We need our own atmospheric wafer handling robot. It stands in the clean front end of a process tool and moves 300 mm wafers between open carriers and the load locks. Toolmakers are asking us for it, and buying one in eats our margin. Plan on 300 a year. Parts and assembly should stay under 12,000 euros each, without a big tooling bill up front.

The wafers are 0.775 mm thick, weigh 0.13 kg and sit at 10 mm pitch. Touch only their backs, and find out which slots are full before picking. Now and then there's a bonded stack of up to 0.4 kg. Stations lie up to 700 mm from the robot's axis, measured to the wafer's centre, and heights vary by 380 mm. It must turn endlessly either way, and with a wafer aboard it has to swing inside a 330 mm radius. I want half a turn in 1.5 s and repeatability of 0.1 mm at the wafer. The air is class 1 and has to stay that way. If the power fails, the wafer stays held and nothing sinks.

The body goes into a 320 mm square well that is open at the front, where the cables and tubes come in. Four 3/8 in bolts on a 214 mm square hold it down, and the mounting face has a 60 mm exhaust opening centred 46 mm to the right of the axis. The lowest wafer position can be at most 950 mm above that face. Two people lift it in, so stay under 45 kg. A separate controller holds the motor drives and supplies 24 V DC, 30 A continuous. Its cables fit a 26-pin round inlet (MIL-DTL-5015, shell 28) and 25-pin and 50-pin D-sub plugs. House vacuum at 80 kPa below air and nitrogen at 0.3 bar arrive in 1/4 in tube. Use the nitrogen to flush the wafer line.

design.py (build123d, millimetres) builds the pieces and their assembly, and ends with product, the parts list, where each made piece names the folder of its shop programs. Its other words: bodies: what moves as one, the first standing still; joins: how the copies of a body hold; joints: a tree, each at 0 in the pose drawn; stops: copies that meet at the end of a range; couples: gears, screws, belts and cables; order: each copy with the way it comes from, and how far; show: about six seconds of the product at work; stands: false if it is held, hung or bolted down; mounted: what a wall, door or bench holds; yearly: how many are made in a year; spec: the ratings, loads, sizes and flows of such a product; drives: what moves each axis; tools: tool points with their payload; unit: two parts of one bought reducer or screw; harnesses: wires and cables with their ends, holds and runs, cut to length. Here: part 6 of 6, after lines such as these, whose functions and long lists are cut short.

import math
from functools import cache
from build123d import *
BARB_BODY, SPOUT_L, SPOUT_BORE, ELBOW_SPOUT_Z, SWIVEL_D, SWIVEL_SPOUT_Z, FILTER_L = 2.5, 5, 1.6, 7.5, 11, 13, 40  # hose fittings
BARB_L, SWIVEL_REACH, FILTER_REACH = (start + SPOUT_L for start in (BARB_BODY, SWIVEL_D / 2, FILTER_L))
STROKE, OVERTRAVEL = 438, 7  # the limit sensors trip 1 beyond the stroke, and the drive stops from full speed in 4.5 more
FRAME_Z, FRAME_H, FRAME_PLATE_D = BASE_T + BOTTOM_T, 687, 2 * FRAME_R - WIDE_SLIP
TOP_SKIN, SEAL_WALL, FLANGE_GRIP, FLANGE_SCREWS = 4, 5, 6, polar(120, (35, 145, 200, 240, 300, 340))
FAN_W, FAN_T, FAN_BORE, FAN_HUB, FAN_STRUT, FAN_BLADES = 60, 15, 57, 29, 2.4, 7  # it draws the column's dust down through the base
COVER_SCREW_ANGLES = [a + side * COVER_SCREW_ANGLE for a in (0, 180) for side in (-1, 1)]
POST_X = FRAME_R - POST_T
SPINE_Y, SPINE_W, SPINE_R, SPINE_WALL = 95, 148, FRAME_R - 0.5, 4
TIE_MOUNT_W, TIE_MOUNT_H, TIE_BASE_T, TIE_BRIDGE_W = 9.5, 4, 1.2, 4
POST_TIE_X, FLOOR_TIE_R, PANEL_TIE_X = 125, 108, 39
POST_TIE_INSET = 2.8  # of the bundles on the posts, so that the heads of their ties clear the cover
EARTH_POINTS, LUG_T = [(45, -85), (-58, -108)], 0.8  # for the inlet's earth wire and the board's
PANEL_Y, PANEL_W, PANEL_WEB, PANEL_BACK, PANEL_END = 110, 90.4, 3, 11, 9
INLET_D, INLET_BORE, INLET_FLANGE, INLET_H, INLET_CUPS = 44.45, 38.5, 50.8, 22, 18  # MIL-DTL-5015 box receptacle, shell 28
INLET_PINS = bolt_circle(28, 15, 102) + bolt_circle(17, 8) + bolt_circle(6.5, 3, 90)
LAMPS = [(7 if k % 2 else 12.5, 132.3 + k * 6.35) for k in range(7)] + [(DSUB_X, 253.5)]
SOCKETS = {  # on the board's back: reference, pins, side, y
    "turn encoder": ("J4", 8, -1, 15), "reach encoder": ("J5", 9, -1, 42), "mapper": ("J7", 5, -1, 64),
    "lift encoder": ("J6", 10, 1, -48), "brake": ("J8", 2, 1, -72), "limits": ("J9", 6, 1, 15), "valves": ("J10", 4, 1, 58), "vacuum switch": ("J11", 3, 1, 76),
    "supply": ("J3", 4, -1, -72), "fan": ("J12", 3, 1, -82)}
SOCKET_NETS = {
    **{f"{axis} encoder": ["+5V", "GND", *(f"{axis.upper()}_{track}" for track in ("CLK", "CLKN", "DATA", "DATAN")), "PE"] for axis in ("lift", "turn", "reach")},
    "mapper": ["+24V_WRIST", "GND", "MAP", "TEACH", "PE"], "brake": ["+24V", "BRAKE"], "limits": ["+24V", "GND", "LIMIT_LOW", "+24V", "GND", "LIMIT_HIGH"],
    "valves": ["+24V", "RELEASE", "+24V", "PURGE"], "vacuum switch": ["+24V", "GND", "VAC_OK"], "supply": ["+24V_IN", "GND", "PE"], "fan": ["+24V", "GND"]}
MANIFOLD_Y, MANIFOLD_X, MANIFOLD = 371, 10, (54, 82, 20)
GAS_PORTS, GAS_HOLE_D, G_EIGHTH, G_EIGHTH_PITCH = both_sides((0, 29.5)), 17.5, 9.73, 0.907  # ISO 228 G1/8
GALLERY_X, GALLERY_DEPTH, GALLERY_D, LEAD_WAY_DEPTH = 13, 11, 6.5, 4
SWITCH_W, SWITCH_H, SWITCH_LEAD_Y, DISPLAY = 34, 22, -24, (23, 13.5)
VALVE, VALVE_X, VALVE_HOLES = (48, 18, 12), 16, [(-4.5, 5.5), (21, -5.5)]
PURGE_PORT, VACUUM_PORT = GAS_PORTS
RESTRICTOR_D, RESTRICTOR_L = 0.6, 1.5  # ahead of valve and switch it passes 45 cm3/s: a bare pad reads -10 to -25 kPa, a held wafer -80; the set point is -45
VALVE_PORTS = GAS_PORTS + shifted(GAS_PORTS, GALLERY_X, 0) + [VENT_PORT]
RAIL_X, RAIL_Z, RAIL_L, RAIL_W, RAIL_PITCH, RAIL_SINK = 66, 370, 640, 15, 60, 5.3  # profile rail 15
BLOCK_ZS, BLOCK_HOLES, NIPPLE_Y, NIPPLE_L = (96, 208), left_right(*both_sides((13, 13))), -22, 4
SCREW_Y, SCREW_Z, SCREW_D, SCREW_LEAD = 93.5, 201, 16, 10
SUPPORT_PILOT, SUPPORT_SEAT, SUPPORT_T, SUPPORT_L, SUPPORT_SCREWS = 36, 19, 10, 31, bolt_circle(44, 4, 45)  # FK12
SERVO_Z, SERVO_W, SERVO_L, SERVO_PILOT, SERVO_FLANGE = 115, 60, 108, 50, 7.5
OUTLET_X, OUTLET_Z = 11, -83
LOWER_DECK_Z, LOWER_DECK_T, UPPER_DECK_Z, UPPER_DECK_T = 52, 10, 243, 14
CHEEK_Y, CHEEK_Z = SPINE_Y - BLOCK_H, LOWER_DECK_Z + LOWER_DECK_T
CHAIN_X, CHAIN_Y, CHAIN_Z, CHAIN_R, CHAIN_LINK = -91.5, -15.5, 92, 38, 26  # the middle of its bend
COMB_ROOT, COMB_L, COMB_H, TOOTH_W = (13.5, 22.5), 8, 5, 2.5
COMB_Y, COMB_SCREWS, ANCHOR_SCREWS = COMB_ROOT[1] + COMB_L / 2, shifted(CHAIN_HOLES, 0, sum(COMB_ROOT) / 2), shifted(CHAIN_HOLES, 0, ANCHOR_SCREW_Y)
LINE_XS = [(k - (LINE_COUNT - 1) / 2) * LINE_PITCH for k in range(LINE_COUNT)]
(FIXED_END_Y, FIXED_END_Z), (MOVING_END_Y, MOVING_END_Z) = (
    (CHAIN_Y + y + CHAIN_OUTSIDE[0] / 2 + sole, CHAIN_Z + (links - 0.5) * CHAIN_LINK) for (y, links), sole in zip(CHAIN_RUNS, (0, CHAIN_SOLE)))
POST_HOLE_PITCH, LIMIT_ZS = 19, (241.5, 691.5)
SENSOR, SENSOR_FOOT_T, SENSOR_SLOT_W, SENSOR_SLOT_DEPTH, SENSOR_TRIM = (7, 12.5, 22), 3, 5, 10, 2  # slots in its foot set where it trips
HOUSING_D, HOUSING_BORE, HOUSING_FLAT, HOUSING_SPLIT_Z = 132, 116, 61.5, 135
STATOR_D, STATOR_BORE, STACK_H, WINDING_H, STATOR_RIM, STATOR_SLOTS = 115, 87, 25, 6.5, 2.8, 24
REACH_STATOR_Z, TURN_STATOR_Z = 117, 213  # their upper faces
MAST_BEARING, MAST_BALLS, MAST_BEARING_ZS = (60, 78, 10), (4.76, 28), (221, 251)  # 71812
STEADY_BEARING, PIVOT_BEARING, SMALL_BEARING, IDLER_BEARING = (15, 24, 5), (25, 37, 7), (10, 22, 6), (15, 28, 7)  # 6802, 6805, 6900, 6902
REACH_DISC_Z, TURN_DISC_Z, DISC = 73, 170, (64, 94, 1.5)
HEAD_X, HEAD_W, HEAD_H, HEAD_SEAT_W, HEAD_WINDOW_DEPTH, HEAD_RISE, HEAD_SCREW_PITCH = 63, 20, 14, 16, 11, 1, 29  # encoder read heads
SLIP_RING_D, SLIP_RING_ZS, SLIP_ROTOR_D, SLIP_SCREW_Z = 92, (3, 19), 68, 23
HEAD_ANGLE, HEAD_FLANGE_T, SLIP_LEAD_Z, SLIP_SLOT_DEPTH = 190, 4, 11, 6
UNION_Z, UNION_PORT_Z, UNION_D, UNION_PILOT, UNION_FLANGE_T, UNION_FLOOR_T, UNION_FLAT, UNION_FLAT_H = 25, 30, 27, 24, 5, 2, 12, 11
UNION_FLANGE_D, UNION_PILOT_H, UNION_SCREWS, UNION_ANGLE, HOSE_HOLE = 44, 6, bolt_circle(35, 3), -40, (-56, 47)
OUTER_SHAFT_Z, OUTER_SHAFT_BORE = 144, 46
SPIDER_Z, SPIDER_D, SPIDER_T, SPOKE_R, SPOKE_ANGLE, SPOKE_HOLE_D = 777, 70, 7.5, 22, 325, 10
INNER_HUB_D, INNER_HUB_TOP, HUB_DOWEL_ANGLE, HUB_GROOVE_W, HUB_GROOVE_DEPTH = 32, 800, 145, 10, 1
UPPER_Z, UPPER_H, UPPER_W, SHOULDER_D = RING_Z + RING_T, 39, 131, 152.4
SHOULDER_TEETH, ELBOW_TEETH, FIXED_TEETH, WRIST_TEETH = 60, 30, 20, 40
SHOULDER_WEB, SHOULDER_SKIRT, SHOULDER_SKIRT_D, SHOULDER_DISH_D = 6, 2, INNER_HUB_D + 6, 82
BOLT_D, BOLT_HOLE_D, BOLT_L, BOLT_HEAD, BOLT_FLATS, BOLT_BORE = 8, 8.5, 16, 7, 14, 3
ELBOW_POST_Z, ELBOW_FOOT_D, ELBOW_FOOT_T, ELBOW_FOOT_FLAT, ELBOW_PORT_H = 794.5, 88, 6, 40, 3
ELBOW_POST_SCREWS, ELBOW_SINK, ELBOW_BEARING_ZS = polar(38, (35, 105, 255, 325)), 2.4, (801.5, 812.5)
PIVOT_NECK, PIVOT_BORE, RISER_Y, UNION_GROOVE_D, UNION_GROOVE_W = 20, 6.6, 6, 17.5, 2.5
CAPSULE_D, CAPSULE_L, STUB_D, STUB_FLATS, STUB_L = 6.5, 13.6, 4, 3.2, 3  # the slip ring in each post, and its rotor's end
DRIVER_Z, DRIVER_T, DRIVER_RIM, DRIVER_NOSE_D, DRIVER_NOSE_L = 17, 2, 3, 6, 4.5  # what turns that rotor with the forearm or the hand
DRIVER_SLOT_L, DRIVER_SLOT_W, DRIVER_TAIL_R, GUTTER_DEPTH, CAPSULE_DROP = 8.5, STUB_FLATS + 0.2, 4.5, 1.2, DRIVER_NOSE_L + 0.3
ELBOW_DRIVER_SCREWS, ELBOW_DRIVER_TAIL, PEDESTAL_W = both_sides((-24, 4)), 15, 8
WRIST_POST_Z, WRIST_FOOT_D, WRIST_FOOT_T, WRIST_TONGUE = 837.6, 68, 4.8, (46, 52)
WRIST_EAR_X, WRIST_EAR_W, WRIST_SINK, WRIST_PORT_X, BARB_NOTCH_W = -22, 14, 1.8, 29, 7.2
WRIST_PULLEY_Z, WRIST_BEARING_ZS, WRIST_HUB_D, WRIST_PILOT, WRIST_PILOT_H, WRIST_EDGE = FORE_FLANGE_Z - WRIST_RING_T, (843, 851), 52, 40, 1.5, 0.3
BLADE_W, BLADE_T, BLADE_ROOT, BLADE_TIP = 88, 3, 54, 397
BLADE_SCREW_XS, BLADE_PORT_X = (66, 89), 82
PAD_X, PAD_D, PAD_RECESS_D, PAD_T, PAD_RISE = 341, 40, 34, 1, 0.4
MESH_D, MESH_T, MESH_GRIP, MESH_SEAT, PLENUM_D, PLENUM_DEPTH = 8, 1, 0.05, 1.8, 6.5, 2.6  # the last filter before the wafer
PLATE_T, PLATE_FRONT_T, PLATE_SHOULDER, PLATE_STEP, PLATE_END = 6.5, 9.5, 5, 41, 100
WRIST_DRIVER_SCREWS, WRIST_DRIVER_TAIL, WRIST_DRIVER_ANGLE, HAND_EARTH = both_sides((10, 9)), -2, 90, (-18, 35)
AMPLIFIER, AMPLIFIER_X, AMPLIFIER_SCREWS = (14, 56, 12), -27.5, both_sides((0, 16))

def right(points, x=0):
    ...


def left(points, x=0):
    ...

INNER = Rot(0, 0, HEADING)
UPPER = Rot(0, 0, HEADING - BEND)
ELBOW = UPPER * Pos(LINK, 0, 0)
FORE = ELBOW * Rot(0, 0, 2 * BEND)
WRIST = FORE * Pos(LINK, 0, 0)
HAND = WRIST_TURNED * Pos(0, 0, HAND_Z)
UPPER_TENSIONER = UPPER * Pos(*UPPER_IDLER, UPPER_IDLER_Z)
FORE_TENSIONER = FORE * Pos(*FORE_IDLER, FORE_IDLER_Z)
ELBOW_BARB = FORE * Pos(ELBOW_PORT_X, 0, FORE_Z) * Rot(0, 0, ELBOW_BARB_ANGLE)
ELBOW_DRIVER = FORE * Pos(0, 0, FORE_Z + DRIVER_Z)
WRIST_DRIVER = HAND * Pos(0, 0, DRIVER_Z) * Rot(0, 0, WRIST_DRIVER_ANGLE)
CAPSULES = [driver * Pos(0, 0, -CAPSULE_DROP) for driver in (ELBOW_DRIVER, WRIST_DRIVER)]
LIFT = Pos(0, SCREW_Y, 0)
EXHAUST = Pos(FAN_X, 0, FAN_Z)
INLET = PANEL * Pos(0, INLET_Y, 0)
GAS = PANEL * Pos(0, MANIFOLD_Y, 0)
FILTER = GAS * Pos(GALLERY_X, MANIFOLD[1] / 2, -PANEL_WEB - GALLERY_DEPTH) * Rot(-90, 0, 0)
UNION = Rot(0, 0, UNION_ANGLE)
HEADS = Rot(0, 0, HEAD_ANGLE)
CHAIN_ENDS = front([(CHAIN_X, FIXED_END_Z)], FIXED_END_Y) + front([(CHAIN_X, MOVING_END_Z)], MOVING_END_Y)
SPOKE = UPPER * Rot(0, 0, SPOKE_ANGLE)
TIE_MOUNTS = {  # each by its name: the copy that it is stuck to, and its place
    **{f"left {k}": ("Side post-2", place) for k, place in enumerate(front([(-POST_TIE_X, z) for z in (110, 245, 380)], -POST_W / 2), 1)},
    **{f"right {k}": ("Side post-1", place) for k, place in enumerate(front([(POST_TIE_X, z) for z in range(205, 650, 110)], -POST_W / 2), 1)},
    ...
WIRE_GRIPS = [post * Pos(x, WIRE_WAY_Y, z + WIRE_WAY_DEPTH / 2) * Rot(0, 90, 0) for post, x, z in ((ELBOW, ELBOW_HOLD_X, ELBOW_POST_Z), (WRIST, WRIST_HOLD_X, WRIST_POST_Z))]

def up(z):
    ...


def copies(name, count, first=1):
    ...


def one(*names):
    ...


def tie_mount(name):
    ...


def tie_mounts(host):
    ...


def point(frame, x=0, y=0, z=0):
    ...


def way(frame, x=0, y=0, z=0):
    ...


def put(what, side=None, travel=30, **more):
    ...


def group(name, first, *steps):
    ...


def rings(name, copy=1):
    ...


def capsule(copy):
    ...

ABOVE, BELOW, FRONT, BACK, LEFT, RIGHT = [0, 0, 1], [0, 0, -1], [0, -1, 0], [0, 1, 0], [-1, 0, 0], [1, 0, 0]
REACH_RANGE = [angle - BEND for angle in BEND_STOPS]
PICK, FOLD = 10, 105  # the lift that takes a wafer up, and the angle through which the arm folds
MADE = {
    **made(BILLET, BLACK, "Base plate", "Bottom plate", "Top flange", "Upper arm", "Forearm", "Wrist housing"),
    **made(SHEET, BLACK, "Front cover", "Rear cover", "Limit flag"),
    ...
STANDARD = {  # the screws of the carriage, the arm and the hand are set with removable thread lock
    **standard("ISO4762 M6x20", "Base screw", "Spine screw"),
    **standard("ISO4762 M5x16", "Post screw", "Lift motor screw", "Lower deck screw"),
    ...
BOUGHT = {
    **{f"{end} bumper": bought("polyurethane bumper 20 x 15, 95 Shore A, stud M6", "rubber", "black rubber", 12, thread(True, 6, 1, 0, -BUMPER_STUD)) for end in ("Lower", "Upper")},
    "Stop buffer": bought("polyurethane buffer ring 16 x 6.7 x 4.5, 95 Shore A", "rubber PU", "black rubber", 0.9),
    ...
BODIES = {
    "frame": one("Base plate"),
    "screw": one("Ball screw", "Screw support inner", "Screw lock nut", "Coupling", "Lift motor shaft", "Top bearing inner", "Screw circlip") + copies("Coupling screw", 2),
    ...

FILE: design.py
JOINS = [[a, b, kind] for kind, pairs in {
    "weld": [(one("Mast foot", "Mast head"), "Mast tube-1"), (one("Inner shaft foot", "Inner shaft head"), "Inner shaft tube-1"), (one("Inner shaft foot", "Inner shaft head"), "Vacuum tube-1")],
    "glue": [(one("Reach motor stator"), "Lower housing-1"), (one("Turn motor stator"), "Upper housing-1"), (one("Reach motor rotor"), "Reach rotor hub-1"), (one("Turn motor rotor"), "Turn rotor hub-1"),
             (one("Reach encoder disc"), "Reach disc hub-1"), (one("Turn encoder disc"), "Turn disc hub-1"), (one("Wrist strip", "Bridge strip") + copies("Fibre lead", 2), "Wrist plate-1"), (one("Wrist window"), "Wrist housing-1"),
             (one("Blade strip", "Sending fibre", "Receiving fibre"), "Blade-1"), (one("Flange ring"), "Elbow pulley-1"), (one("Wrist flange"), "Wrist pulley-1"), (one("Conduit grommet"), "Wire conduit-1"),
             (one("Vacuum pad") + copies("Rest pad", 2) + copies("Rim pad", 2), "Blade-1"),  # conductive epoxy
             (one("Conduit bush"), "Spider-1"), (one("Wire guard"), "Shoulder ring-1"), (["Wire bush-3"], "Upper housing-1"),
             (one("Wire bush", "Arm slip ring stator"), "Elbow post-1"), (["Wire bush-2", "Arm slip ring stator-2"], "Wrist post-1"),
             (["Arm slip ring rotor-1"], "Elbow driver-1"), (["Arm slip ring rotor-2"], "Wrist driver-1"),  # soft silicone fills the play at the flats, and holds the leads' roots
             (one("Wire conduit"), "Outer shaft-1"), *(([tie_mount(name)], host) for name, (host, _) in TIE_MOUNTS.items()),
             (copies("Shaft bearing outer", 2), "Lower housing-1"), (copies("Mast bearing outer", 2), "Upper housing-1"),  # retaining compound
             (copies("Elbow bearing outer", 2), "Elbow pulley-1"), (copies("Wrist bearing outer", 2), "Wrist pulley-1"),
             (copies("Upper idler outer", 2), "Upper roller-1"), (one("Forearm idler outer"), "Forearm roller-1"),
             (one("Elbow hub plug", "Elbow hub barb"), "Elbow hub-1"), (one("Wrist plate plug"), "Wrist plate-1"), (one("Elbow post barb"), "Elbow post-1"), (one("Wrist post barb"), "Wrist post-1"),  # thread sealant
             (one("Vacuum switch", "Vacuum filter") + copies("Gas fitting", 2), "Manifold-1"), (one("Foot barb"), "Foot union-1"), (one("Swivel stem"), "Hollow bolt-1"),  # thread sealant
             (one("Hollow bolt"), "Inner shaft head-1"), (one("Turn lock nut"), "Outer shaft-1"), (one("Pivot nut", "Pulley nut"), "Elbow post-1"), (["Pivot nut-2"], "Wrist post-1")],  # thread lock
    "press": [(one("Top bearing inner"), "Ball screw-1"), (one("Mast dowel"), "Mast head-1"), (one("Steady bearing inner"), "Inner shaft head-1"), (copies("Hub dowel", 2), "Inner hub-1"),
              (one("Blade filter"), "Wrist plate-1"), (["Stop buffer-1"], "Stop screw-1"), (["Stop buffer-2"], "Stop screw-2"),
              (one("Ring dowel"), "Shoulder ring-1"), (copies("Spine dowel", 4), "Spine-1"), (one("Elbow post plug"), "Elbow post-1"), (one("Wrist post plug"), "Wrist post-1"),
              (one("Fibre lead", "Receiving fibre"), "Fibre coupler-1"), (["Fibre lead-2", "Sending fibre-1"], "Fibre coupler-2"),  # a light spring fit, parted by hand
              (["Grip sleeve-1"], "Elbow post-1"), (["Grip sleeve-2"], "Wrist post-1")],  # the sleeves are squeezed between two walls, not all round
    "snap": [(one("Screw circlip"), "Ball screw-1")],
    "clamp": [(one("Lift motor shaft", "Ball screw"), "Coupling-1")],
    "solder": [(one("Control plug", "Signal plug") + copies("Status lamp", len(LAMPS)), "Interface board-1")],
}.items() for several, b in pairs for a in several]

ORDER = [
    # The lift is built up on the spine
    put("Spine-1"), put(copies("Spine dowel", 2), BELOW), put(copies("Spine dowel", 2, 3), ABOVE),
    put(copies("Guide rail", 2), FRONT), put(copies("Rail screw", 22), FRONT),
    put(copies("Guide block", 4), ABOVE, RAIL_L + 40), put(copies("Angled grease nipple", 4), ABOVE),
    put(copies("Carriage cheek", 2), FRONT), put(copies("Block screw", 16) + tie_mounts("Carriage cheek-1"), FRONT),
    group("ball screw", one("Ball screw", "Ball nut"), put("Nut block-1", ABOVE, 530), put(copies("Nut flange screw", 6), BELOW, 90)),
    group("lift unit", "Motor bracket-1",
          put(one("Screw support", "Screw support inner"), path=[[0, 0, -25], [0, -60, 0]]), put(copies("Support screw", 4), path=[[0, 0, -24], [0, -60, 0]]),
          put("@ball screw", ABOVE, 60), put("Screw lock nut-1", BELOW, 60), put("Coupling-1", BELOW, 50),
          put(one("Lift motor case", "Lift motor shaft"), BELOW, 40), put(copies("Lift motor screw", 4), BELOW, 120), put(copies("Coupling screw", 2), FRONT, 45)),
    put("@lift unit", FRONT, 80), put(copies("Bracket screw", 4), FRONT, 60),

    # Each motor is built into its housing; the slip ring's leads go up the conduit while the upper one is still open below; then the two are stacked
    group("vacuum tube", "Inner shaft head-1", put("Vacuum tube-1", BELOW)),
    group("inner shaft", "@vacuum tube", put("Inner shaft tube-1", BELOW, 740), put("Inner shaft foot-1", BELOW, 120)),
    group("reach rotor", "Reach rotor hub-1", put("Reach motor rotor-1", ABOVE, 35)),
    group("reach disc", "Reach disc hub-1", put("Reach encoder disc-1", ABOVE)),
    group("turn rotor", "Turn rotor hub-1", put("Turn motor rotor-1", ABOVE, 40)),
    group("turn disc", "Turn disc hub-1", put("Turn encoder disc-1", ABOVE)),
    group("turn drive", "Upper housing-1",
          put(rings("Mast bearing"), BELOW, 100), put("Mast spacer-1", ABOVE, 35), put(rings("Mast bearing", 2), ABOVE), put(one("Turn motor stator", "Turn motor windings"), BELOW, 90),
          put("Outer shaft-1", ABOVE, 125), put("Turn key-1", path=[way(UPPER, 4), [0, 0, -80]]), put("@turn rotor", BELOW, 90), put("Turn lock nut-1", BELOW, 55),
          put("@turn disc", BELOW, 45), put("Turn hub set screw-1", way(HEADS, 1), 45), put("Wire conduit-1", ABOVE, 140), put("Conduit grommet-1", BELOW),
          put(one("Slip ring stator", "Slip ring rotor"), BELOW, 35), put(["Slip ring set screw-1", "Wire bush-3"], way(HEADS, 1), 45), put("Slip ring screw-1", FRONT)),
    group("rotary drive", "Lower housing-1",
          put(rings("Shaft bearing"), BELOW, 55), put("Shaft spacer-1", ABOVE), put(rings("Shaft bearing", 2), ABOVE), put(one("Reach motor stator", "Reach motor windings"), BELOW, 65),
          put("@inner shaft", ABOVE, 110), put("Reach key-1", path=[way(INNER, 4), [0, 0, -70]]), put("@reach rotor", BELOW, 90), put("Reach lock nut-1", BELOW, 60),
          put("@reach disc", BELOW, 45), put("Reach hub set screw-1", way(HEADS, 1), 60),
          put("@turn drive", ABOVE, 670),
          put(one("Reach encoder head", "Turn encoder head"), way(HEADS, 1)), put(copies("Read head screw", 4), way(HEADS, 1)),
          put("Lower deck-1", BELOW, 35), put(copies("Tie screw", 4), BELOW, 115), put(copies("Foot O-ring", 2), BELOW),
          put("Foot union-1", BELOW), put(copies("Union screw", 3), BELOW, 40), put("Foot barb-1", way(UNION, -1), 90)),
    put("@rotary drive", FRONT, 80), put(copies("Lower deck screw", 4), BELOW, 60),
    put("Upper deck-1", ABOVE, 560), put(copies("Upper deck screw", 8) + copies("Housing screw", 6), ABOVE, 50),
    put("Limit flag-1", ABOVE), put(copies("Flag screw", 2) + one("Grease nipple"), ABOVE),
    put("Chain anchor-2", LEFT, 40), put([*copies("Anchor screw", 2, 3), "Cable comb-2"], FRONT), put(copies("Comb screw", 2, 3), FRONT),
    group("mast", "Mast foot-1", put("Mast tube-1", ABOVE), put("Mast head-1", ABOVE)),
    put("@mast", ABOVE, 535), put(copies("Mast screw", 6), ABOVE),

    # The cage closes round it
    group("bottom", "Bottom plate-1", put(copies("Lower bumper", 2) + tie_mounts("Bottom plate-1") + copies("Earth screw", 2), ABOVE)),
    put("@bottom", BELOW, 40), put(copies("Spine screw", 4), BELOW),
    group("right post", "Side post-1", put(copies("Limit sensor", 2), LEFT), put(copies("Sensor screw", 4), LEFT), put(tie_mounts("Side post-1"), FRONT)),
    group("left post", "Side post-2", put("Chain bracket-1", RIGHT), put(copies("Chain bracket screw", 2), RIGHT, 60), put("Chain anchor-1", FRONT),
          put([*copies("Anchor screw", 2), "Cable comb-1"], FRONT), put(copies("Comb screw", 2), FRONT),
          put(one("Drag chain", "Drag chain end"), RIGHT, 60), put(copies("Chain screw", 2) + tie_mounts("Side post-2"), FRONT)),
    put("@right post", RIGHT, 40), put("@left post", LEFT, 70), put(copies("Post screw", 4), BELOW), put(copies("Chain screw", 2, 3), FRONT, 110),
    group("board", "Interface board-1", put(one("Control plug", "Control insert"), FRONT), put(one("Signal plug", "Signal insert"), FRONT), put(copies("Status lamp", len(LAMPS)), FRONT)),
    group("inlet", "Inlet plate-1", put(one("Power inlet", "Power insert", "Power pins"), BACK), put(copies("Inlet screw", 4), FRONT), put(copies("Inlet nut", 4), BACK)),
    group("gas block", "Manifold-1", put(copies("Valve O-ring", len(VALVE_PORTS)), BACK), put(one("Purge solenoid valve", "Chuck solenoid valve"), BACK), put(copies("Valve screw", 4), BACK),
          put("Vacuum filter-1", ABOVE), put("Breather-1", RIGHT), put(copies("Gas fitting", 2), FRONT)),
    group("panel", "Panel-1", put(tie_mounts("Panel-1"), BACK), put("@inlet", FRONT, 40), put(copies("Inlet plate screw", 4), BACK),
          put(copies("Board spacer", 4), BACK), put("@board", BACK), put(copies("Board screw", 4), BACK), put(copies("Jack screw", 4), FRONT),
          put("@gas block", BACK), put(copies("Manifold screw", 4), FRONT, 35), put(one("Vacuum switch", "Switch display"), FRONT, 35)),
    put("@panel", FRONT, 70), put(copies("Panel screw", 2), BELOW),
    group("base", "Base plate-1", put(one("Fan frame", "Fan rotor"), ABOVE), put(copies("Fan screw", 4), ABOVE)),
    put("@base", BELOW), put(copies("Base screw", 4), BELOW),
    group("head", "Head plate-1", put(copies("Upper bumper", 2), BELOW)),
    put("@head", ABOVE, 110), put(copies("Spine screw", 4, 5) + copies("Post screw", 4, 5) + copies("Panel screw", 2, 3), ABOVE, 100),
    put(rings("Top bearing"), ABOVE, 90), put("Screw circlip-1", ABOVE, 90),
    put("Mast seal-1", ABOVE, 90), put("Top flange-1", ABOVE, 90),
    *[put(screw, path=[[0, 0, -20], [x, y, 0]]) for screw, (x, y) in zip(copies("Flange screw", 6), FLANGE_SCREWS)],

    # Shoulder and upper arm: each belt is laid round its flanged pulley and goes into the link with it; the plain pulley then drops through the slack loop
    group("spider", "Spider-1", put("Conduit bush-1", ABOVE)),
    put("@spider", ABOVE), put(copies("Spider screw", 3), ABOVE), put(rings("Steady bearing"), ABOVE),  # drawn on by the shaft's thread
    put("Hub key-1", path=[way(INNER, 4), [0, 0, 30]]), put("Inner hub-1", ABOVE), put(copies("Hub dowel", 2), ABOVE),
    put("Mast dowel-1", ABOVE), put("Shoulder ring-1", ABOVE), put(copies("Ring screw with thread lock", 4) + one("Ring dowel", "Wire guard"), ABOVE),
    group("elbow pulley", "Elbow pulley-1", put("Flange ring-1", BELOW), put(rings("Elbow bearing"), BELOW), put("Elbow spacer-1", ABOVE), put(rings("Elbow bearing", 2), ABOVE)),
    group("elbow", "Elbow post-1", put(one("Elbow post plug", "Wire bush"), BELOW), put("Elbow post barb-1", way(ELBOW, -1)),
          put("@elbow pulley", ABOVE, 55), put("Pivot nut-1", ABOVE, 35), put(copies("Elbow O-ring", 2), ABOVE), put("Elbow hub-1", ABOVE), put("Elbow hub plug-1", way(FORE, 1)),
          put("Upper belt-1", in_place="threaded")),
    group("upper arm", "Upper arm-1", put("@elbow", BELOW, 65), put([*copies("Elbow post screw", 4), tie_mount("upper arm")], BELOW), put(tie_mount("shoulder"), ABOVE, 60)),
    put("@upper arm", ABOVE), put(copies("Arm screw", 6) + copies("Stop screw", 2), ABOVE, 70), put(copies("Stop buffer", 2), ABOVE, 70),
    put("Shoulder pulley-1", ABOVE, 60), put("Hollow bolt-1", ABOVE, 65), put(one("Swivel stem", "Swivel body"), ABOVE, 50),
    group("upper tensioner", "Upper eccentric-1", put(rings("Upper idler"), ABOVE), put(rings("Upper idler", 2), ABOVE), put(one("Upper roller", "Idler spacer"), ABOVE)),
    put("@upper tensioner", path=[[0, 0, -30], way(UPPER, 60)]), put("Upper idler screw-1", path=[[0, 0, -36], way(UPPER, 60)]),

    # Forearm
    group("wrist pulley", "Wrist pulley-1", put("Wrist flange-1", BELOW), put(rings("Wrist bearing"), BELOW), put("Wrist spacer-1", ABOVE), put(rings("Wrist bearing", 2), ABOVE)),
    group("wrist", "Wrist post-1", put("Wire bush-2", BELOW), put("Wrist post plug-1", ABOVE), put("Wrist post barb-1", way(WRIST, -1)),
          put("@wrist pulley", ABOVE, 40), put("Pivot nut-2", ABOVE), put(copies("Wrist O-ring", 2), ABOVE), put("Forearm belt-1", in_place="threaded")),
    group("forearm", "Forearm-1", put("@wrist", BELOW, 45), put(copies("Wrist post screw", 4) + tie_mounts("Forearm-1"), BELOW)),
    put("Flange washer-1", ABOVE), put("@forearm", ABOVE), put(copies("Forearm screw", 6), ABOVE, 55), put("Elbow hub barb-1", ABOVE, 45),
    put("Pulley key-1", path=[way(ELBOW, -3), [0, 0, 40]]), put("Fixed pulley-1", ABOVE, 40), put("Pulley nut-1", ABOVE),
    group("forearm tensioner", "Forearm eccentric-1", put(rings("Forearm idler"), ABOVE), put(["Forearm roller-1", "Idler spacer-2"], ABOVE)),
    put("@forearm tensioner", path=[[0, 0, -11], way(FORE, 5), [0, 0, -55]]), put("Forearm idler screw-1", BELOW, 65),
    put(capsule(1), ABOVE), put("Elbow driver-1", ABOVE), put(copies("Driver screw", 2), ABOVE),

    # Hand: the blade comes with its own fibres, and is plugged in from the front
    group("blade", "Blade-1", put("Blade strip-1", BELOW), put(one("Vacuum pad") + copies("Rest pad", 2) + copies("Rim pad", 2), ABOVE),
          put(one("Sending fibre", "Receiving fibre"), in_place="threaded")),
    group("hand", "Wrist plate-1", put("Wrist plate plug-1", way(HAND, -1)), put("Bridge strip-1", ABOVE), put(one("Wrist strip", "Blade O-ring", "Blade filter"), BELOW),
          put("Fibre amplifier-1", ABOVE), put(copies("Amplifier screw", 2), ABOVE), put(copies("Fibre lead", 2), in_place="threaded"), put(copies("Fibre coupler", 2), way(HAND, 1), 65),
          put("@blade", path=[[0, 0, -0.3], way(HAND, 5), [0, 0, -30]]), put(copies("Blade screw", 4), BELOW), put(copies("Levelling screw", 4), ABOVE)),
    put("@hand", ABOVE), put(copies("Wrist plate washer", 4), ABOVE), put(copies("Wrist plate screw", 4) + one("Hand earth screw"), ABOVE),
    put(capsule(2), ABOVE), put("Wrist driver-1", ABOVE), put(copies("Driver screw", 2, 3), ABOVE), put(copies("Grip sleeve", 2), BELOW),

    # Covers
    group("wrist housing", "Wrist housing-1", put("Wrist window-1", way(HAND, -1))),
    put("@wrist housing", ABOVE), put(copies("Wrist housing front screw", 2) + copies("Wrist housing rear screw", 2), ABOVE),
    put("Forearm cover-1", path=[[0, 0, -2.5], way(FORE, 60), [0, 0, -60]]), put(copies("Forearm cover screw", 6), BELOW, 60),
    put(one("Elbow cap", "Shoulder cap"), ABOVE, 60), put(copies("Elbow cap screw", 4) + copies("Shoulder cap screw", 5), ABOVE, 60),
    put("Upper arm cover-1", path=[[0, 0, -20], way(UPPER, 120)]), put(copies("Upper cover screw", 6), path=[[0, 0, -20], way(UPPER, 120)]),
    put("Front cover-1", FRONT, 150), put("Rear cover-1", BACK, 150),

    *[put(copies("Cover screw", 4, 1 + 4 * k), way(Rot(0, 0, angle), 1)) for k, angle in enumerate(COVER_SCREW_ANGLES)],
]


# ---- Wiring and hoses
def end(copy, by, frame, at, out, row=(0, 1, 0), **more):
    return {"on": copy, "by": by, "at": point(frame, *at), "out": way(frame, *out), "row": way(frame, *row), **more}


def socket(name):
    return {"board": "Interface board-1", "ref": SOCKETS[name][0]}


def solder_cups(*numbers):
    cups = {str(n): point(INLET, *INLET_PINS[n - 1], -INLET_CUPS) for n in numbers}
    return {"on": "Power pins-1", "by": "solder", "at": [sum(values) / len(cups) for values in zip(*cups.values())], "out": BACK, "pins": cups}


def tie(mount, bundle, aside=0, rest=TIE_MOUNT_H):
    _, place = TIE_MOUNTS[mount]
    return {"tie": tie_mount(mount), "at": point(place, aside, 0, rest + bundle / 2 + 0.2), "along": way(place, 0, 1)}


def earth_lug(number, out):
    return {"on": f"Earth screw-{number}", "by": "ring M4", "at": [*EARTH_POINTS[number - 1], FRAME_Z], "out": out, "row": ABOVE}


def plug_pair(first, second, copy, by, frame, at, along, row, **more):
    """The two halves of an inline plug; along points from the first harness's end to the second's."""
    return [end(copy, by, frame, at, [side * value for value in along], row, mates=mate, **more) for side, mate in ((-1, second), (1, first))]


def later(step, places):
    """Ends and holds that are plugged or closed after their harness is laid."""
    return {name: {**place, "after": step} for name, place in places.items()}


def low_tie(mount, bundle):
    """The bundle lies on the mount's base, beside its bridge."""
    return tie(mount, bundle, (TIE_BRIDGE_W + bundle) / 2 + 0.2, TIE_BASE_T)


def wire_grip(number):
    place = WIRE_GRIPS[number - 1]
    return {"by": f"Grip sleeve-{number}", "at": point(place), "along": way(place, z=1)}


def chain_ties(line):
    return {side: {"tie": f"Cable comb-{k + 1}", "at": point(CHAIN_ENDS[k], LINE_XS[line], COMB_Y, COMB_H + 2.2), "along": BELOW} for k, side in enumerate(("fixed", "moving"))}


def chain_run(line):
    return {"via": ["fixed", CHAIN_FREE, [CHAIN_X + LINE_XS[line], CHAIN_Y, CHAIN_Z - CHAIN_R], "moving"], "chain": True}


def phase_wires(axis, part, after, ends, holds, *runs, pins=(1, 2, 3)):
    (first, second), (size, amps) = ends, PHASES[axis]
    return {"name": f"{axis} {part}", "after": after, "ends": ends, "holds": holds, "runs": list(runs),
            "wires": [[f"{axis.upper()}_{phase}", f"{first}.{pin}", f"{second}.{k + 1}", f"{size} {COLOURS[k]}", amps] for k, (phase, pin) in enumerate(zip("UVW", pins))]}


def pigtail(axis, pins, plug, holds, run):
    """Soldered to the inlet on the bench."""
    return phase_wires(axis, "pigtail", INLET_READY, {"inlet": solder_cups(*pins), **later("@panel", {"plug": plug})}, later("@panel", holds), run, pins=pins)


def lift_motor_leads():
    near, far = plug_pair("Lift pigtail.plug", "Lift motor.plug", "Bottom plate-1", "MR30 3", Rot(0, 0, 200), (FLOOR_TIE_R - 3, 0, FLOOR_Z), FRONT, RIGHT, keyed="by its place")
    motor = end("Lift motor case-1", "lead", LIFT, (-OUTLET_X - 7, -SERVO_W / 2 - 4, SERVO_Z + OUTLET_Z), LEFT, ABOVE, pitch=3)
    return [pigtail("Lift", (9, 10, 11), near, {"floor": tie("front left", 6, -5.3)}, ["inlet", 95, [-30, -77, 46], "floor", 43, "plug"]),
            phase_wires("Lift", "motor", "@panel", {"plug": far, "motor": motor}, {"rear": low_tie("rear left", 6)}, ["plug", 85, "rear", 85, [-70, 64, FLOOR_Z], "motor"])]


def carriage_motor_leads(axis, pins, stator_z, line, crest, last_way, lengths):
    """Along the floor, up the left post and through the chain; the length that flexes there has a plug at each end."""
    motor = end(f"{axis} motor windings-1", "lead", HEADS, (STATOR_D / 2 - STATOR_RIM, 0, stator_z - STACK_H - WINDING_H / 2), RIGHT, pitch=2.2)
    aside, keyed, (cheek, mount) = 3.8 * (line - 0.5), ("red sleeves", "blue sleeves")[line], TIE_MOUNTS[f"{axis} plug"]
    post = {f"post {k}": tie(f"left {k}", 3.6, aside + POST_TIE_INSET) for k in (1, 2, 3)}
    low = plug_pair(f"{axis} pigtail.plug", f"{axis} chain wires.post", "Side post-2", "MR30 3", Location(), POST_PLUGS[line], ABOVE, BACK, keyed=keyed)
    high = plug_pair(f"{axis} chain wires.carriage", f"{axis} motor.plug", cheek, "MR30 3", mount, (0, -PLUG_FROM_TIE, TIE_MOUNT_H), BACK, RIGHT, keyed=keyed)
    a, b, c, d, e, f, g = lengths
    return [pigtail(axis, pins, low[0], {"floor": tie("front left", 3.6, 1.6 - aside), "post 1": post.pop("post 1")},
                    ["inlet", a, [-35, -82 + aside, 56], "floor", b, [-108 + aside, -52, 42], "post 1", c, "plug"]),
            phase_wires(axis, "chain wires", "@panel", {"post": low[1], "carriage": high[0]}, {**post, **chain_ties(line)},
                        ["post", d, "post 2", 136, "post 3", e, [-113 + aside, -36, 412 + aside], "fixed"], chain_run(line), ["moving", f, crest, "carriage"]),
            phase_wires(axis, "motor", "@panel", {"plug": high[1], "motor": motor}, {"cheek": tie(f"{axis} plug", 3.6)}, ["plug", PLUG_FROM_TIE - 9.5, "cheek", g, *last_way, "motor"])]


def panel_ties(line, bundle):
    """They take the pull of a chain's cable off the board."""
    return {"over board": tie("board", bundle, 3.9 * (3 - line)), "panel": tie("panel", bundle, 3.9 * (3 - line)), **chain_ties(line)}


def board_cable(name, kind, diameter, colours, far, holds, *runs):
    cores = [[net, str(k), str(k), colour, 0.3] for k, (net, colour) in enumerate(zip(SOCKET_NETS[name], colours), 1)]
    return {"name": name.capitalize(), "after": "@panel", "ends": {"board": {**socket(name), "fitted_in_place": name == "mapper"}, "far": far}, "holds": holds, "runs": list(runs),
            "cables": [{"kind": kind, "d": diameter, "from": "board", "to": "far", "cores": cores}]}


def board_wires(name, size, units):
    """The socket's pins are shared out among the units in turn."""
    each_unit = len(SOCKET_NETS[name]) // len(units)
    return [[net, f"board.{k + 1}", f"{units[k // each_unit]}.{k % each_unit + 1}", f"{size} {COLOURS[k % each_unit]}", 0.1] for k, net in enumerate(SOCKET_NETS[name])]


def mapper_wires(first, second):
    return [[net, f"{first}.{k}", f"{second}.{k}", f"AWG30 flex {colour}", 0.05] for k, (net, colour) in enumerate(zip(SOCKET_NETS["mapper"], MAPPER_COLOURS), 1)]


def stator_leads(copy):
    return end(f"Arm slip ring stator-{copy}", "lead", CAPSULES[copy - 1], (0, 0, -CAPSULE_L), BELOW, pitch=0.7)


def rotor_leads(copy):
    return end(f"Arm slip ring rotor-{copy}", "lead", CAPSULES[copy - 1], (0, 0, STUB_L), ABOVE, pitch=0.5)


def hose(name, after, near, far, holds, *runs):
    ends = {side: end(copy, "fitting", SPOUTS[copy], (0, 0, 0), ABOVE) for side, copy in (("near", near), ("far", far))}
    return {"name": name, "after": after, "ends": ends, "holds": holds, "runs": list(runs), "cables": [{"kind": "PU hose 4x2.5", "d": 4, "from": "near", "to": "far"}]}


COLOURS = ("brown", "blue", "black", "white", "green", "yellow", "grey", "pink")
MAPPER_COLOURS = (*COLOURS[:4], "green-yellow")
ENCODER_CABLE = ("3x2x0.05 screened twisted pair robot cable with drain wire", 3.7, (*COLOURS[:6], "bare drain"))
PHASES = {"Lift": ("AWG16 silicone", 11), "Turn": ("AWG20 flex", 5), "Reach": ("AWG20 flex", 5)}
POST_PLUGS, PLUG_FROM_TIE = [(-124.5, -21.5, 160), (-118.5, -21.5, 200)], 30
INLET_READY = "Inlet nut-4"
GUTTER_Z = DRIVER_T - GUTTER_DEPTH + 1.1
SHOULDER_PLUG = plug_pair("Mast wires.plug", "Upper arm wires.plug", "Upper arm-1", "Micro-Fit 2x3", UPPER, (112, -16, 824), RIGHT, BACK, fitted_in_place=True)
FOREARM_PLUG = plug_pair("Elbow wires.plug", "Wrist wires.plug", "Forearm-1", "PicoBlade 5", FORE, (107, -6.5, 848), RIGHT, ABOVE, fitted_in_place=True)
CHAIN_FREE = round(math.pi * CHAIN_R + 2 * (COMB_Y - CHAIN_Z) + FIXED_END_Z + MOVING_END_Z)
SLIP_LEAD_R = SLIP_ROTOR_D / 2 - 4
FLOOR_Z = FRAME_Z + 3.5  # cables lie on the bottom plate, where the lower deck and the chain come down over them
SWIVEL_Z = INNER_HUB_TOP + SHOULDER_WEB + BOLT_HEAD + SWIVEL_SPOUT_Z
SPOUTS = {  # the tip of each hose fitting, with z pointing out of it
    "Vacuum filter-1": FILTER * up(FILTER_REACH),
    "Foot barb-1": UNION * left([(0, UNION_PORT_Z)], -UNION_FLAT - BARB_L)[0],
    "Swivel body-1": UPPER * right([(0, SWIVEL_Z)], SWIVEL_REACH)[0],
    "Elbow post barb-1": ELBOW * left([(RISER_Y, ELBOW_POST_Z + ELBOW_PORT_H)], -ELBOW_FOOT_FLAT - BARB_L)[0],
    "Elbow hub barb-1": ELBOW_BARB * right([(0, ELBOW_SPOUT_Z)], BARB_L)[0],
    "Wrist post barb-1": WRIST * left([(RISER_Y, WRIST_POST_Z + WRIST_FOOT_T / 2)], -WRIST_PORT_X - BARB_L)[0]}

HARNESSES = [
    *carriage_motor_leads("Turn", (3, 4, 5), TURN_STATOR_Z, 0, [-101, 45, 153], [[-84, 35, 226]], (80, 135, 42, 78, 80, 68, 110)),
    *carriage_motor_leads("Reach", (6, 7, 8), REACH_STATOR_Z, 1, [-88, 38, 195], [[-67, 38, 121], [-66, 13, 121]], (85, 130, 83, 37, 85, 105, 112)),
    *lift_motor_leads(),
    {"name": "Supply", "after": INLET_READY, "ends": {"inlet": solder_cups(1, 2), **later("@panel", {"board": socket("supply"), "stud": earth_lug(2, BACK)})},
     "runs": [["inlet", 105, [-60, -88, 105], "board"], ["board", 120, [-72, -95, 100], "stud"]],
     "wires": [["+24V_IN", "inlet.1", "board.1", "AWG22 red", 1], ["GND", "inlet.2", "board.2", "AWG22 black", 1], ["PE", "stud.1", "board.3", "AWG22 green-yellow"]]},
    {"name": "Earth", "after": INLET_READY, "ends": {"inlet": solder_cups(12), **later("@panel", {"stud": earth_lug(1, RIGHT)})},
     "runs": [["inlet", 125, [55, -80, 66], [80, -85, 46], "stud"]], "wires": [["PE", "inlet.12", "stud.1", "AWG16 green-yellow"]]},
    board_cable("turn encoder", *ENCODER_CABLE, end("Turn encoder head-1", "lead", HEADS, (HEAD_X + HEAD_FLANGE_T, 0, TURN_DISC_Z + HEAD_RISE), RIGHT), panel_ties(2, 3.7),
                ["board", 138, [-74, -97, 240], [-62, -99, 290], "over board", 60.2, "panel", 120, [-68, -75, 426], "fixed"], chain_run(2), ["moving", 85, [-90, -5, 165], "far"]),
    board_cable("reach encoder", *ENCODER_CABLE, end("Reach encoder head-1", "lead", HEADS, (HEAD_X + HEAD_FLANGE_T, 0, REACH_DISC_Z + HEAD_RISE), RIGHT), panel_ties(3, 3.7),
                ["board", 112, [-70, -97, 264], "over board", 60.2, "panel", 120, [-64, -75, 426], "fixed"], chain_run(3), ["moving", 150, [-90, 5, 152], [-95, -16, 110], "far"]),
    board_cable("mapper", "5x0.08 robot cable", 3.5, MAPPER_COLOURS, end("Slip ring stator-1", "lead", HEADS, (SLIP_RING_D / 2, 0, HOUSING_SPLIT_Z + SLIP_LEAD_Z), RIGHT), panel_ties(4, 3.5),
                ["board", 84, [-60, -95, 280], "over board", 60.2, "panel", 120, [-60, -75, 426], "fixed"], chain_run(4), ["moving", 85, [-84, 5, 150], point(HEADS, HOUSING_D / 2, 0, HOUSING_SPLIT_Z + SLIP_LEAD_Z), "far"]),
    board_cable("lift encoder", *ENCODER_CABLE, end("Lift motor case-1", "lead", LIFT, (OUTLET_X + 7, -SERVO_W / 2 - 4, SERVO_Z + OUTLET_Z + 2.5), RIGHT), {"rear": tie("rear right", 3.7, 2), "floor": tie("front right", 3.7, 2)},
                ["board", 149, [74, -90, 130], [56, -94, 68], "floor", 130, "rear", 105, [70, 65, FLOOR_Z], "far"]),
    board_cable("brake", "2x0.14 cable", 3.2, COLOURS, end("Lift motor case-1", "lead", LIFT, (OUTLET_X + 7, -SERVO_W / 2 - 4, SERVO_Z + OUTLET_Z - 2.5), RIGHT), {"rear": tie("rear right", 3.2, -2), "floor": tie("front right", 3.2, -2)},
                ["board", 115, [58, -92, 60], "floor", 125, "rear", 95, [70, 60, FLOOR_Z], "far"]),
    {"name": "Limits", "after": "@panel",
     "ends": {"board": socket("limits"), **{name: end(f"Limit sensor-{k + 1}", "lead", up(LIMIT_ZS[k]), (POST_X - 9, -SENSOR[1] / 2, 0), FRONT, ABOVE, pitch=1.2) for k, name in enumerate(("low", "high"))}},
     "holds": {f"post {k}": tie(f"right {k}", 3 if k == 1 else 2.2, -POST_TIE_INSET) for k in range(1, 6)},
     "runs": [["board", 140, [105, -60, 178], "post 1", 111, "post 2", 111, "post 3", 111, "post 4", 111, "post 5", 62, "high"], ["post 1", 55, "low"]],
     "wires": board_wires("limits", "AWG26", ("low", "high"))},
    {"name": "Valves", "after": "@panel",
     "ends": {"board": socket("valves"), **{name: end(f"{name.title()} solenoid valve-1", "lead", GAS, (VALVE_X + VALVE[0] / 2, GAS_PORTS[k][1], -PANEL_WEB - MANIFOLD[2] - VALVE[2] / 2), RIGHT, pitch=1.5)
                                            for k, name in enumerate(("purge", "chuck"))}},
     "holds": {"panel": tie("valves", 2.5, 1.5)}, "runs": [["board", 90, "panel", 125, "chuck"], ["panel", 70, "purge"]], "wires": board_wires("valves", "AWG26", ("chuck", "purge"))},
    {"name": "Vacuum switch", "after": "@panel",
     "ends": {"board": {**socket("vacuum switch"), "fitted_in_place": True}, "switch": end("Vacuum switch-1", "lead", GAS, (GALLERY_X, -SWITCH_W / 2, 6), FRONT, RIGHT, pitch=0.9)},
     "holds": {"panel": tie("valves", 1.7, -1.5)},
     "runs": [["switch", 95, point(GAS, GALLERY_X, SWITCH_LEAD_Y, -1.5), point(GAS, GALLERY_X + 10, SWITCH_LEAD_Y, -5), point(GAS, GALLERY_X + 27, SWITCH_LEAD_Y, -5), "panel", 72, "board"]],
     "wires": board_wires("vacuum switch", "AWG28 PTFE", ("switch",))},
    {"name": "Fan", "after": "@base", "ends": {"board": socket("fan"), "fan": end("Fan frame-1", "lead", EXHAUST, (0, -FAN_W / 2, FAN_STRUT), FRONT, RIGHT, pitch=1.2)},
     "holds": {"floor": tie("fan", 1.8)}, "runs": [["fan", 62, "floor", 125, [62, -88, 80], "board"]], "wires": board_wires("fan", "AWG26", ("fan",))},
    {"name": "Mast wires", "after": "Slip ring screw-1",  # from foot to spider they lie in the wire conduit
     "ends": {"ring": end("Slip ring rotor-1", "lead", SPOKE, (SLIP_LEAD_R, 0, OUTER_SHAFT_Z), BELOW, pitch=0.8), **later("@hand", {"plug": SHOULDER_PLUG[0]})},
     "holds": {**{name: {"at": point(SPOKE, SPOKE_R, 0, z), "along": ABOVE} for name, z in (("foot", OUTER_SHAFT_Z), ("spider", SPIDER_Z + SPIDER_T))},
               **later("@upper arm", {"shoulder": low_tie("shoulder", 2.5)})},
     "runs": [["ring", 15, point(SPOKE, 26, 0, OUTER_SHAFT_Z - 5), "foot"], {"via": ["foot", SPIDER_Z + SPIDER_T - OUTER_SHAFT_Z + 0.1, "spider"], "cover": "twisted"},
              {"via": ["spider", 46.5, point(UPPER, 22, -13, UPPER_Z + 6.5), "shoulder", 59, "plug"], "cover": "shrink"}],
     "wires": mapper_wires("ring", "plug")},
    # A slip ring in each post takes the joint's turn, so that no wire in the arm is bent or twisted as it runs
    {"name": "Upper arm wires", "after": "Driver screw-2", "ends": {"ring": stator_leads(1), **later("@hand", {"plug": SHOULDER_PLUG[1]})}, "holds": {"foot": wire_grip(1)},
     "runs": [{"via": ["plug", 80, "foot", 75, point(ELBOW, z=ELBOW_POST_Z + 6), "ring"], "cover": "twisted"}], "wires": mapper_wires("plug", "ring")},
    {"name": "Elbow wires", "after": "Driver screw-2", "ends": {"ring": rotor_leads(1), **later("Driver screw-4", {"plug": FOREARM_PLUG[0]})},
     "holds": {"gutter": {"by": "tape", "on": "Elbow driver-1", "at": point(ELBOW_DRIVER, ELBOW_DRIVER_TAIL, 0, GUTTER_Z), "along": way(ELBOW_DRIVER, 1)},
               "roof": tie("forearm 1", 2, -2.2)},
     "runs": [{"via": ["ring", 0, point(ELBOW_DRIVER, 0, 0, GUTTER_Z), "gutter"], "dressed": True}, ["gutter", 65, "roof", 29, "plug"]], "wires": mapper_wires("ring", "plug")},
    {"name": "Wrist wires", "after": "Driver screw-4", "ends": {"plug": FOREARM_PLUG[1], "ring": stator_leads(2)}, "holds": {"roof": tie("forearm 2", 2, -2.2), "foot": wire_grip(2)},
     "runs": [{"via": ["plug", 27, "roof", 48, "foot", 60, point(WRIST, z=WRIST_POST_Z + 6), "ring"], "cover": "twisted"}], "wires": mapper_wires("plug", "ring")},
    {"name": "Hand wires", "after": "Driver screw-4",
     "ends": {"ring": rotor_leads(2), "amplifier": end("Fibre amplifier-1", "PicoBlade 4", HAND, (AMPLIFIER_X + AMPLIFIER[0] / 2, 19, PLATE_T + 10), RIGHT, fitted_in_place=True),
              "lug": end("Hand earth screw-1", "ring M3", HAND, (*HAND_EARTH, PLATE_T), RIGHT, ABOVE, fitted_in_place=True)},
     "holds": {"fork": {"at": point(WRIST_DRIVER, 13, 0, GUTTER_Z), "along": way(HAND, y=1)}},
     "runs": [{"via": ["ring", 0, point(WRIST_DRIVER, 0, 0, GUTTER_Z), "fork"], "dressed": True}, ["fork", 21, "amplifier"], ["fork", 30, "lug"]],
     "wires": [*mapper_wires("ring", "amplifier")[:4], ["PE", "ring.5", "lug.1", "AWG30 flex green-yellow"]]},
    hose("Column hose", "@panel", "Vacuum filter-1", "Foot barb-1", {"panel": tie("filter", 4), "cheek": tie("cheek", 4), **chain_ties(5)},
         ["near", 95, [-13, -98, 516], "panel", 120, "fixed"], chain_run(5), ["moving", 64, [-69, 37, 153], "cheek", 149, [*HOSE_HOLE, CHEEK_Z], [*HOSE_HOLE, LOWER_DECK_Z], "far"]),
    hose("Upper arm hose", "Upper idler screw-1", "Swivel body-1", "Elbow post barb-1", {"roof": low_tie("upper arm", 4)}, ["near", 73.55, "roof", 93.5, "far"]),
    hose("Forearm hose", "Forearm idler screw-1", "Elbow hub barb-1", "Wrist post barb-1", {f"roof {k}": tie(f"forearm {k}", 4, 1.2) for k in (1, 2)}, ["near", 48, "roof 1", 57.6, "roof 2", 52, "far"]),
]

# The grip vacuum's solid passages, from the panel to the pad; the hoses and the blade's filter lead from each to the next
MOUTHS = [point(spout, z=-1) for spout in SPOUTS.values()]
PURGE_INLET, VACUUM_INLET = (point(GAS, *port, 10) for port in GAS_PORTS)
VALVE_INLET = point(GAS, *VACUUM_PORT, -PANEL_WEB - MANIFOLD[2] - 1.5)  # just behind the restrictor
PLENUM, BLADE_PORT = (point(HAND, BLADE_PORT_X, 0, z) for z in (BLADE_T + PLENUM_DEPTH + 1, BLADE_T / 2))
PAD_PORT = point(HAND, PAD_X, 0, BLADE_T - 0.5)
VACUUM_STAGES = zip([VALVE_INLET, *MOUTHS[1::2], BLADE_PORT], [*MOUTHS[::2], PLENUM, PAD_PORT])

TRANSFER = [  # pick, draw in, lift and turn, reach out, place, draw in: the blade runs straight while the mast turns round the standing inner shaft
    ({"lift": PICK}, 0.4), ({"reach": FOLD, "turn": -FOLD}, 1.2), ({"lift": STROKE, "turn": 180 - FOLD}, 1.7),
    ({"reach": 0, "turn": 180}, 1.2), ({"lift": STROKE - PICK}, 0.4), ({"reach": FOLD, "turn": 180 - FOLD}, 1.2)]

product = {
    "name": "atmospheric wafer handling robot",
    "yearly": 300,
    "pieces": {**MADE, **STANDARD, **BOUGHT},
    "bodies": BODIES,
    "joins": JOINS,

    "joints": [
        {"name": "lift", "type": "slide", "on": "frame", "moves": "carriage", "at": [RAIL_X, SPINE_Y - RAIL_W / 2, BLOCK_ZS[1]], "axis": ABOVE, "range": [-OVERTRAVEL, STROKE + OVERTRAVEL]},
        {"name": "lift screw", "type": "hinge", "on": "frame", "moves": "screw", "at": [0, SCREW_Y, SCREW_Z - SUPPORT_L / 2], "axis": ABOVE},
        {"name": "turn", "type": "hinge", "on": "carriage", "moves": "upper arm", "at": [0, 0, MAST_BEARING_ZS[1]], "axis": ABOVE},
        {"name": "reach", "type": "hinge", "on": "upper arm", "moves": "inner shaft", "at": [0, 0, SPIDER_Z + SPIDER_T - STEADY_BEARING[2] / 2], "axis": ABOVE, "range": REACH_RANGE},
        {"name": "elbow", "type": "hinge", "on": "upper arm", "moves": "forearm", "at": point(ELBOW, z=ELBOW_BEARING_ZS[1]), "axis": ABOVE, "range": [2 * angle for angle in REACH_RANGE]},
        {"name": "wrist", "type": "hinge", "on": "forearm", "moves": "hand", "at": point(WRIST, z=WRIST_BEARING_ZS[1]), "axis": ABOVE, "range": [-angle for angle in REACH_RANGE[::-1]]},
        {"name": "upper idler", "type": "hinge", "on": "upper arm", "moves": "upper idler", "at": point(UPPER_TENSIONER), "axis": ABOVE},
        {"name": "forearm idler", "type": "hinge", "on": "forearm", "moves": "forearm idler", "at": point(FORE_TENSIONER), "axis": ABOVE},
        {"name": "fan", "type": "hinge", "on": "frame", "moves": "fan", "at": point(EXHAUST, z=FAN_T / 2), "axis": ABOVE},
    ],
    "stops": [
        {"joint": "lift", "at": -OVERTRAVEL, "between": ["Lower deck-1", "Lower bumper-1"]},
        {"joint": "lift", "at": STROKE + OVERTRAVEL, "between": ["Upper deck-1", "Upper bumper-1"]},
        *[{"joint": "reach", "at": angle, "between": ["Shoulder pulley-1", buffer]} for angle, buffer in zip(REACH_RANGE, copies("Stop buffer", 2))],
    ],
    "couples": [
        {"follows": "lift screw", "drive": "lift", "ratio": -360 / SCREW_LEAD, "between": ["Ball screw-1", "Ball nut-1"], "unit": True},
        {"follows": "elbow", "drive": "reach", "ratio": SHOULDER_TEETH / ELBOW_TEETH, "between": ["Elbow pulley-1", "Shoulder pulley-1"], "belt": "Upper belt-1"},
        # The forearm carries its belt round a pulley that is fixed to the upper arm, so the hand turns against the elbow
        {"follows": "wrist", "drive": "elbow", "ratio": -FIXED_TEETH / WRIST_TEETH, "between": ["Wrist pulley-1", "Fixed pulley-1"], "belt": "Forearm belt-1"},
        # Both belts are open, and their idlers run on their backs
        {"follows": "upper idler", "drive": "elbow", "between": ["Upper roller-1", "Elbow pulley-1"], "belt": "Upper belt-1", "crossed": True},
        {"follows": "forearm idler", "drive": "wrist", "between": ["Forearm roller-1", "Wrist pulley-1"], "belt": "Forearm belt-1", "crossed": True},
    ],
    "drives": [
        {"joint": "lift", "by": one("Lift motor case", "Lift motor shaft"), "rated": 360, "peak": 1070, "speed": 400, "brake": True},
        {"joint": "turn", "by": one("Turn motor stator", "Turn motor rotor"), "rated": 4.3, "peak": 12, "speed": 240, "brake": False},
        {"joint": "reach", "by": one("Reach motor stator", "Reach motor rotor"), "rated": 4.3, "peak": 12, "speed": 180, "brake": False, "with": "turn"},
        {"joint": "fan", "by": one("Fan frame", "Fan rotor"), "rated": 0.001, "peak": 0.002, "speed": 25200, "brake": False},
    ],
    "tools": [{"on": "Vacuum pad-1", "at": point(HAND, PAD_X, 0, BLADE_T + PAD_RISE), "payload_kg": 0.5}],
    # Supplies, from the controller that stands apart with the drives, the stop button and the interlocks:
    #   power inlet: three phases each for the lift motor (24 V 11 A), the turn motor and the reach motor (24 V 5 A each); 24 V 1 A for the board; earth
    #   signal plug: 5 V 0.5 A for the three absolute encoders, their clock and data pairs, and their screens
    #   control plug: commands for the brake and the valves; signals of the limit sensors, the vacuum switch and the mapper
    # Loads, and the harnesses that reach them:
    #   lift, turn and reach motor: a pigtail each from the inlet to a plug, the last two then through the drag chain; their encoders: one screened cable each from the board
    #   brake (24 V 7 W), chuck valve and purge valve (24 V 1.5 W each): switched on the board; "Brake" and "Valves"
    #   limit sensors and vacuum switch (24 V), and exhaust fan (24 V 1.7 W): "Limits", "Vacuum switch" and "Fan"
    #   fibre amplifier (24 V 1 W): "Mapper" to the mast's slip ring, then the wires of mast, upper arm, elbow, wrist and hand; their fifth core earths the blade
    "harnesses": HARNESSES,
    "order": ORDER,
    "show": [{"move": {**move, "fan": 720 * k}, "seconds": seconds} for k, (move, seconds) in enumerate(TRANSFER, 1)],
    "stands": False,
    "mounted": ["Base plate-1"],
    "spec": {
        "grams": 37000,
        "volts": 24,
        "watts": 530,  # all three motors at their rated current, and the board
        "wafer": 300,
        "range_c": [15, 35],
        "mates": [["Base plate-1", "holes 214"], ["Blade-1", "end effector"]],
        # Without power the chuck valve joins pad and vacuum, so that a power cut keeps the wafer; with power it joins pad and breather. Both valves' inlets are drawn open
        "flows": [{"of": "vacuum", "bar": -0.8, "in": VACUUM_INLET, "out": VALVE_INLET, "bore": RESTRICTOR_D},
                  *({"of": "vacuum", "bar": -0.8, "in": inlet, "out": outlet, "bore": 1.5} for inlet, outlet in VACUUM_STAGES),
                  {"of": "nitrogen", "bar": 0.3, "in": PURGE_INLET, "out": MOUTHS[0], "bore": 1.5}],  # throttled by its valve, it flushes the vented line at 0.1 kPa; a wafer lifts at 1.4
    },
}
